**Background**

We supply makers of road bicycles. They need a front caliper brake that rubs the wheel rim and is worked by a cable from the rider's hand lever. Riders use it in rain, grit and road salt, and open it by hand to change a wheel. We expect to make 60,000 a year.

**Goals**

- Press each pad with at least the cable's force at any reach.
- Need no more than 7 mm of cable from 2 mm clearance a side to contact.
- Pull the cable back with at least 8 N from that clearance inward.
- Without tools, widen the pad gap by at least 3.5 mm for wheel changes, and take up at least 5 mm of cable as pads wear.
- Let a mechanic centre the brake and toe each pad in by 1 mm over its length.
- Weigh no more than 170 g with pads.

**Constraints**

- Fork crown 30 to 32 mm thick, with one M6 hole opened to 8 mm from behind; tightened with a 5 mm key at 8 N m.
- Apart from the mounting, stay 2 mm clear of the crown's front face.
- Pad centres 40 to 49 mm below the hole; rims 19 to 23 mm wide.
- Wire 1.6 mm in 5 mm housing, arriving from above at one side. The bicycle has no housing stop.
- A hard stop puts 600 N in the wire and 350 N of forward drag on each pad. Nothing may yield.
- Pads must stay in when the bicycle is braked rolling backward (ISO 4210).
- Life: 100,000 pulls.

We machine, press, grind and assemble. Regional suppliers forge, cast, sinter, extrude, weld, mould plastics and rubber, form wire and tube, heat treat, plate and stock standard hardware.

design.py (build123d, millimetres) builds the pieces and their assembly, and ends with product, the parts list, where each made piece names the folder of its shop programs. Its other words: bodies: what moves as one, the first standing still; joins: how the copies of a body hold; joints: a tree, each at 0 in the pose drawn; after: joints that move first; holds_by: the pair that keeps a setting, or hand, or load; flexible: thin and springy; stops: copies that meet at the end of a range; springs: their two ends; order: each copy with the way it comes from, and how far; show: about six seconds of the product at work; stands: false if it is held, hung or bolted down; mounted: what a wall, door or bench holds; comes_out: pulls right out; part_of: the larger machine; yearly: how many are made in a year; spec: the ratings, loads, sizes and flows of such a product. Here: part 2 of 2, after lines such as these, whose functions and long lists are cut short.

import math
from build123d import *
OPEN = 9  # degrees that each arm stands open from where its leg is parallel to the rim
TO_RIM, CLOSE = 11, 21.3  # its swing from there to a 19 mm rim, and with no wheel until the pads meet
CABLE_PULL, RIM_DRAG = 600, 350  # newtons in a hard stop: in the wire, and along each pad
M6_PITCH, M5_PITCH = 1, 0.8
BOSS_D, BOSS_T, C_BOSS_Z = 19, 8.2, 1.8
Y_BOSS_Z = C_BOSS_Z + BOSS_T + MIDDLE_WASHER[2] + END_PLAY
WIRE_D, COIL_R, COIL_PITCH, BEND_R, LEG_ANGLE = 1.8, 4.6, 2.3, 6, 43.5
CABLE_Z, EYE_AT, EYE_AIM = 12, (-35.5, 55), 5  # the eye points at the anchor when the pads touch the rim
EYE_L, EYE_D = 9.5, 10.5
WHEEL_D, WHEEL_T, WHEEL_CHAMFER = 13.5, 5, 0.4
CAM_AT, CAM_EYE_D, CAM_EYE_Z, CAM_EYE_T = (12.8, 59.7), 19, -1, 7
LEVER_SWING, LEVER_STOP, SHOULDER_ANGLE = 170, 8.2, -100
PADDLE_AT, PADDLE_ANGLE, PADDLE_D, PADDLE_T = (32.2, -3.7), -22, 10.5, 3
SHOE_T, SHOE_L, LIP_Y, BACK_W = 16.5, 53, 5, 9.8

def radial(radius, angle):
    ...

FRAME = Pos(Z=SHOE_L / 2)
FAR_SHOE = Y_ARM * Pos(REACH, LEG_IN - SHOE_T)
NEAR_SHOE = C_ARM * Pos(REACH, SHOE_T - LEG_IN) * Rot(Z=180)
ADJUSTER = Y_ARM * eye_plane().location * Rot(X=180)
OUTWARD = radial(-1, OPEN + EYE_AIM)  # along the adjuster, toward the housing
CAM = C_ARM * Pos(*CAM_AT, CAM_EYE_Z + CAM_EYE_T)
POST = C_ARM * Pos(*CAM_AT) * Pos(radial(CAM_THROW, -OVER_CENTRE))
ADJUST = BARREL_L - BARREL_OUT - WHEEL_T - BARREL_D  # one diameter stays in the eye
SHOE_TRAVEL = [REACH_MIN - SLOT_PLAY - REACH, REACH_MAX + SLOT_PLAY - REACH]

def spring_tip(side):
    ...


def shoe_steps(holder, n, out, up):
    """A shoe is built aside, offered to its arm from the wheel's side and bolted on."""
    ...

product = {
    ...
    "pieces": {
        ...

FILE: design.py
        "Pad screw": {"bought": "ISO4026 M3x8", "finish": "zinc steel"},
    },

    "bodies": {
        "centre bolt": ["Centre bolt-1"],
        "Y arm": ["Y arm-1", "Bush-1"],
        "C arm": ["C arm-1", "Bush-2", "Spring block-1"],
        "adjuster": ["Adjuster barrel-1"],
        "wheel": ["Adjuster nut-1", "Grip ring-1"],
        "lever": ["Release lever-1", "Thumb button-1"],
        "anchor": ["Anchor post-1", "Anchor bolt-1", "Clamp washer-1", "Cam washer-1", "Wave washer-1", "Clip-1"],
        "far shoe": ["Far holder-1", "Pad-1", "Pad screw-1", "Shoe nut-1", "Toe washer-1", "Shoe washer-1", "Shoe bolt-1"],
        "near shoe": ["Near holder-1", "Pad-2", "Pad screw-2", "Shoe nut-2", "Toe washer-2", "Shoe washer-2", "Shoe bolt-2"],
    },
    "joins": [["Spring seat-1", "Centre bolt-1", "press"], ["Bush-1", "Y arm-1", "press"], ["Bush-2", "C arm-1", "press"],
              ["Thumb button-1", "Release lever-1", "glue"]],
    "joints": [
        # The wire closes both arms at once, against the spring, until the rim stops them or the pads meet
        {"name": "Y swing", "type": "hinge", "on": "centre bolt", "moves": "Y arm", "at": (FRAME * Pos(Z=Y_BOSS_Z + BOSS_T / 2)).position, "axis": [0, 0, -1], "range": [0, CLOSE], "holds_by": "load"},
        {"name": "C swing", "type": "hinge", "on": "centre bolt", "moves": "C arm", "at": (FRAME * Pos(Z=C_BOSS_Z + BOSS_T / 2)).position, "axis": [0, 0, 1], "range": [0, CLOSE], "holds_by": "load"},
        # The wave washer presses post, lever and arm together; shut, the wire also pulls the cam past centre
        {"name": "release", "type": "hinge", "on": "C arm", "moves": "lever", "at": CAM.position, "axis": [0, 0, 1], "range": [0, LEVER_SWING], "holds_by": ["Release lever-1", "C arm-1"]},
        {"name": "swivel", "type": "hinge", "on": "lever", "moves": "anchor", "at": (POST * Pos(Z=CAM_EYE_T)).position, "axis": [0, 0, 1], "holds_by": ["Anchor post-1", "Release lever-1"]},
        # The ringed nut turns on the face of the eye and lifts the barrel, to take up wear. The housing's thrust keeps it seated; with no wire fitted, both pull out
        {"name": "lift", "type": "slide", "on": "Y arm", "moves": "adjuster", "at": (ADJUSTER * Pos(Z=-EYE_L / 2)).position, "axis": OUTWARD, "range": [0, ADJUST], "comes_out": True},
        {"name": "adjust", "type": "screw", "on": "adjuster", "moves": "wheel", "at": (ADJUSTER * Pos(Z=WHEEL_T / 2)).position, "axis": -OUTWARD, "pitch": M6_PITCH,
         "range": [0, 360 * ADJUST / M6_PITCH], "after": {"lift": ADJUST}, "holds_by": ["Adjuster nut-1", "Y arm-1"]},
        # A slack shoe also turns about its bolt, and swivels 2 degrees each way in its toe washer
        {"name": "far reach", "type": "slide", "on": "Y arm", "moves": "far shoe", "at": (FAR_SHOE * Pos(Y=SHOE_T)).position, "axis": radial(1, OPEN), "range": SHOE_TRAVEL, "holds_by": ["Shoe washer-1", "Y arm-1"]},
        {"name": "near reach", "type": "slide", "on": "C arm", "moves": "near shoe", "at": (NEAR_SHOE * Pos(Y=SHOE_T)).position, "axis": radial(1, -OPEN), "range": SHOE_TRAVEL, "holds_by": ["Shoe washer-2", "C arm-1"]},
    ],
    "stops": [
        *[{"joint": joint, "at": 0, "between": ["Y arm-1", "C arm-1"]} for joint in ("Y swing", "C swing")],
        *[{"joint": "release", "at": at, "between": ["Release lever-1", "C arm-1"]} for at in (0, LEVER_SWING)],
        *[{"joint": joint, "at": at, "between": ["Adjuster nut-1", "Y arm-1"]} for joint, at in (("lift", 0), ("adjust", 360 * ADJUST / M6_PITCH))],
        *[{"joint": "far reach", "at": at, "between": ["Shoe bolt-1", "Y arm-1"]} for at in SHOE_TRAVEL],
        *[{"joint": "near reach", "at": at, "between": ["Shoe bolt-2", "C arm-1"]} for at in SHOE_TRAVEL],
    ],
    "springs": [{"copy": "Spring-1", "from": ["Y arm", spring_tip(1)], "to": ["C arm", spring_tip(-1)]}],
    "order": [
        {"put": ["Centre bolt-1"]},
        {"put": ["Spring seat-1"], "from": [0, 0, 1], "travel": 45},
        {"group": "rear arm", "steps": [
            {"put": ["Y arm-1"]},
            {"put": ["Bush-1"], "from": [0, 0, 1], "travel": 12},
            {"group": "barrel", "steps": [
                {"put": ["Adjuster nut-1"]},
                {"put": ["Grip ring-1"], "from": OUTWARD, "travel": 8},
                {"put": ["Adjuster barrel-1"], "from": OUTWARD, "travel": 20}]},
            {"put": ["@barrel"], "from": OUTWARD, "travel": 16},
            *shoe_steps("Far holder-1", 1, radial(1, 90 + OPEN), radial(-1, OPEN))]},
        {"put": ["@rear arm"], "from": [0, 0, -1], "travel": 40},
        {"put": ["Middle washer-1"], "from": [0, 0, -1], "travel": 22},
        {"group": "front arm", "steps": [
            {"put": ["C arm-1"]},
            {"put": ["Bush-2"], "from": [0, 0, -1], "travel": 12},
            {"group": "cam", "steps": [
                {"put": ["Release lever-1"]},
                {"put": ["Thumb button-1"], "from": radial(1, PADDLE_ANGLE - 90 - OPEN), "travel": 5}]},
            {"put": ["@cam"], "from": [0, 0, 1], "travel": 12},
            {"put": ["Anchor post-1"], "from": [0, 0, 1], "travel": 16},
            {"put": ["Cam washer-1"], "from": [0, 0, -1], "travel": 6},
            {"put": ["Wave washer-1"], "from": [0, 0, -1], "travel": 6},
            {"put": ["Clip-1"], "from": radial(-1, -OPEN), "travel": 10},
            {"put": ["Clamp washer-1"], "from": radial(1, 90 - OPEN), "travel": 8},
            {"put": ["Anchor bolt-1"], "from": radial(1, 90 - OPEN), "travel": 12}]},
        {"put": ["@front arm"], "from": [0, 0, -1], "travel": 45},
        {"put": ["Front washer-1"], "from": [0, 0, -1], "travel": 12},
        {"put": ["Thin nut-1"], "from": [0, 0, -1], "travel": 12},
        {"put": ["Cap nut-1"], "from": [0, 0, -1], "travel": 10},
        {"put": ["Spring-1"], "from": [-1, 0, 0], "travel": 40},
        # The near leg is sprung inward, the block is slid on over its tip, and both are let back under the lug
        {"put": ["Spring block-1"], "path": [radial(9, 90 - LEG_ANGLE), radial(4, -LEG_ANGLE)]},
        *shoe_steps("Near holder-1", 2, radial(1, -90 - OPEN), radial(-1, -OPEN)),
        {"put": ["Serrated washer-1"], "from": [0, 0, 1], "travel": 35},
        {"put": ["Recessed nut-1"], "from": [0, 0, 1], "travel": 10},
    ],
    "show": [
        {"move": {"Y swing": TO_RIM, "C swing": TO_RIM}, "seconds": 1},
        {"move": {"Y swing": 6, "C swing": 6}, "seconds": 0.6},
        {"move": {"Y swing": CLOSE, "C swing": CLOSE}, "seconds": 1},
        {"move": {"Y swing": 3, "C swing": 3}, "seconds": 0.8},
        {"move": {"release": LEVER_SWING, "swivel": -LEVER_SWING, "Y swing": 0, "C swing": 0}, "seconds": 1.5},
        {"move": {"release": 0, "swivel": 0}, "seconds": 1.2},
        {"move": {"adjust": 3 * 360, "lift": 3 * M6_PITCH, "Y swing": 1.5, "C swing": 1.5}, "seconds": 1.2},
    ],
    "stands": False, "mounted": ["Serrated washer-1", "Recessed nut-1"], "part_of": "road bicycle",
    "spec": {
        "grams": 170, "mates": [["Centre bolt-1", "M6"]],
        "loads": [{"on": "Adjuster barrel-1", "newtons": CABLE_PULL, "way": -OUTWARD},
                  {"on": "Anchor post-1", "newtons": CABLE_PULL, "way": radial(-1, OPEN), "at": (POST * Pos(Z=CABLE_Z)).position},
                  *[{"on": f"Pad-{n}", "newtons": RIM_DRAG, "way": [0, 0, -1]} for n in (1, 2)]],
    },
}
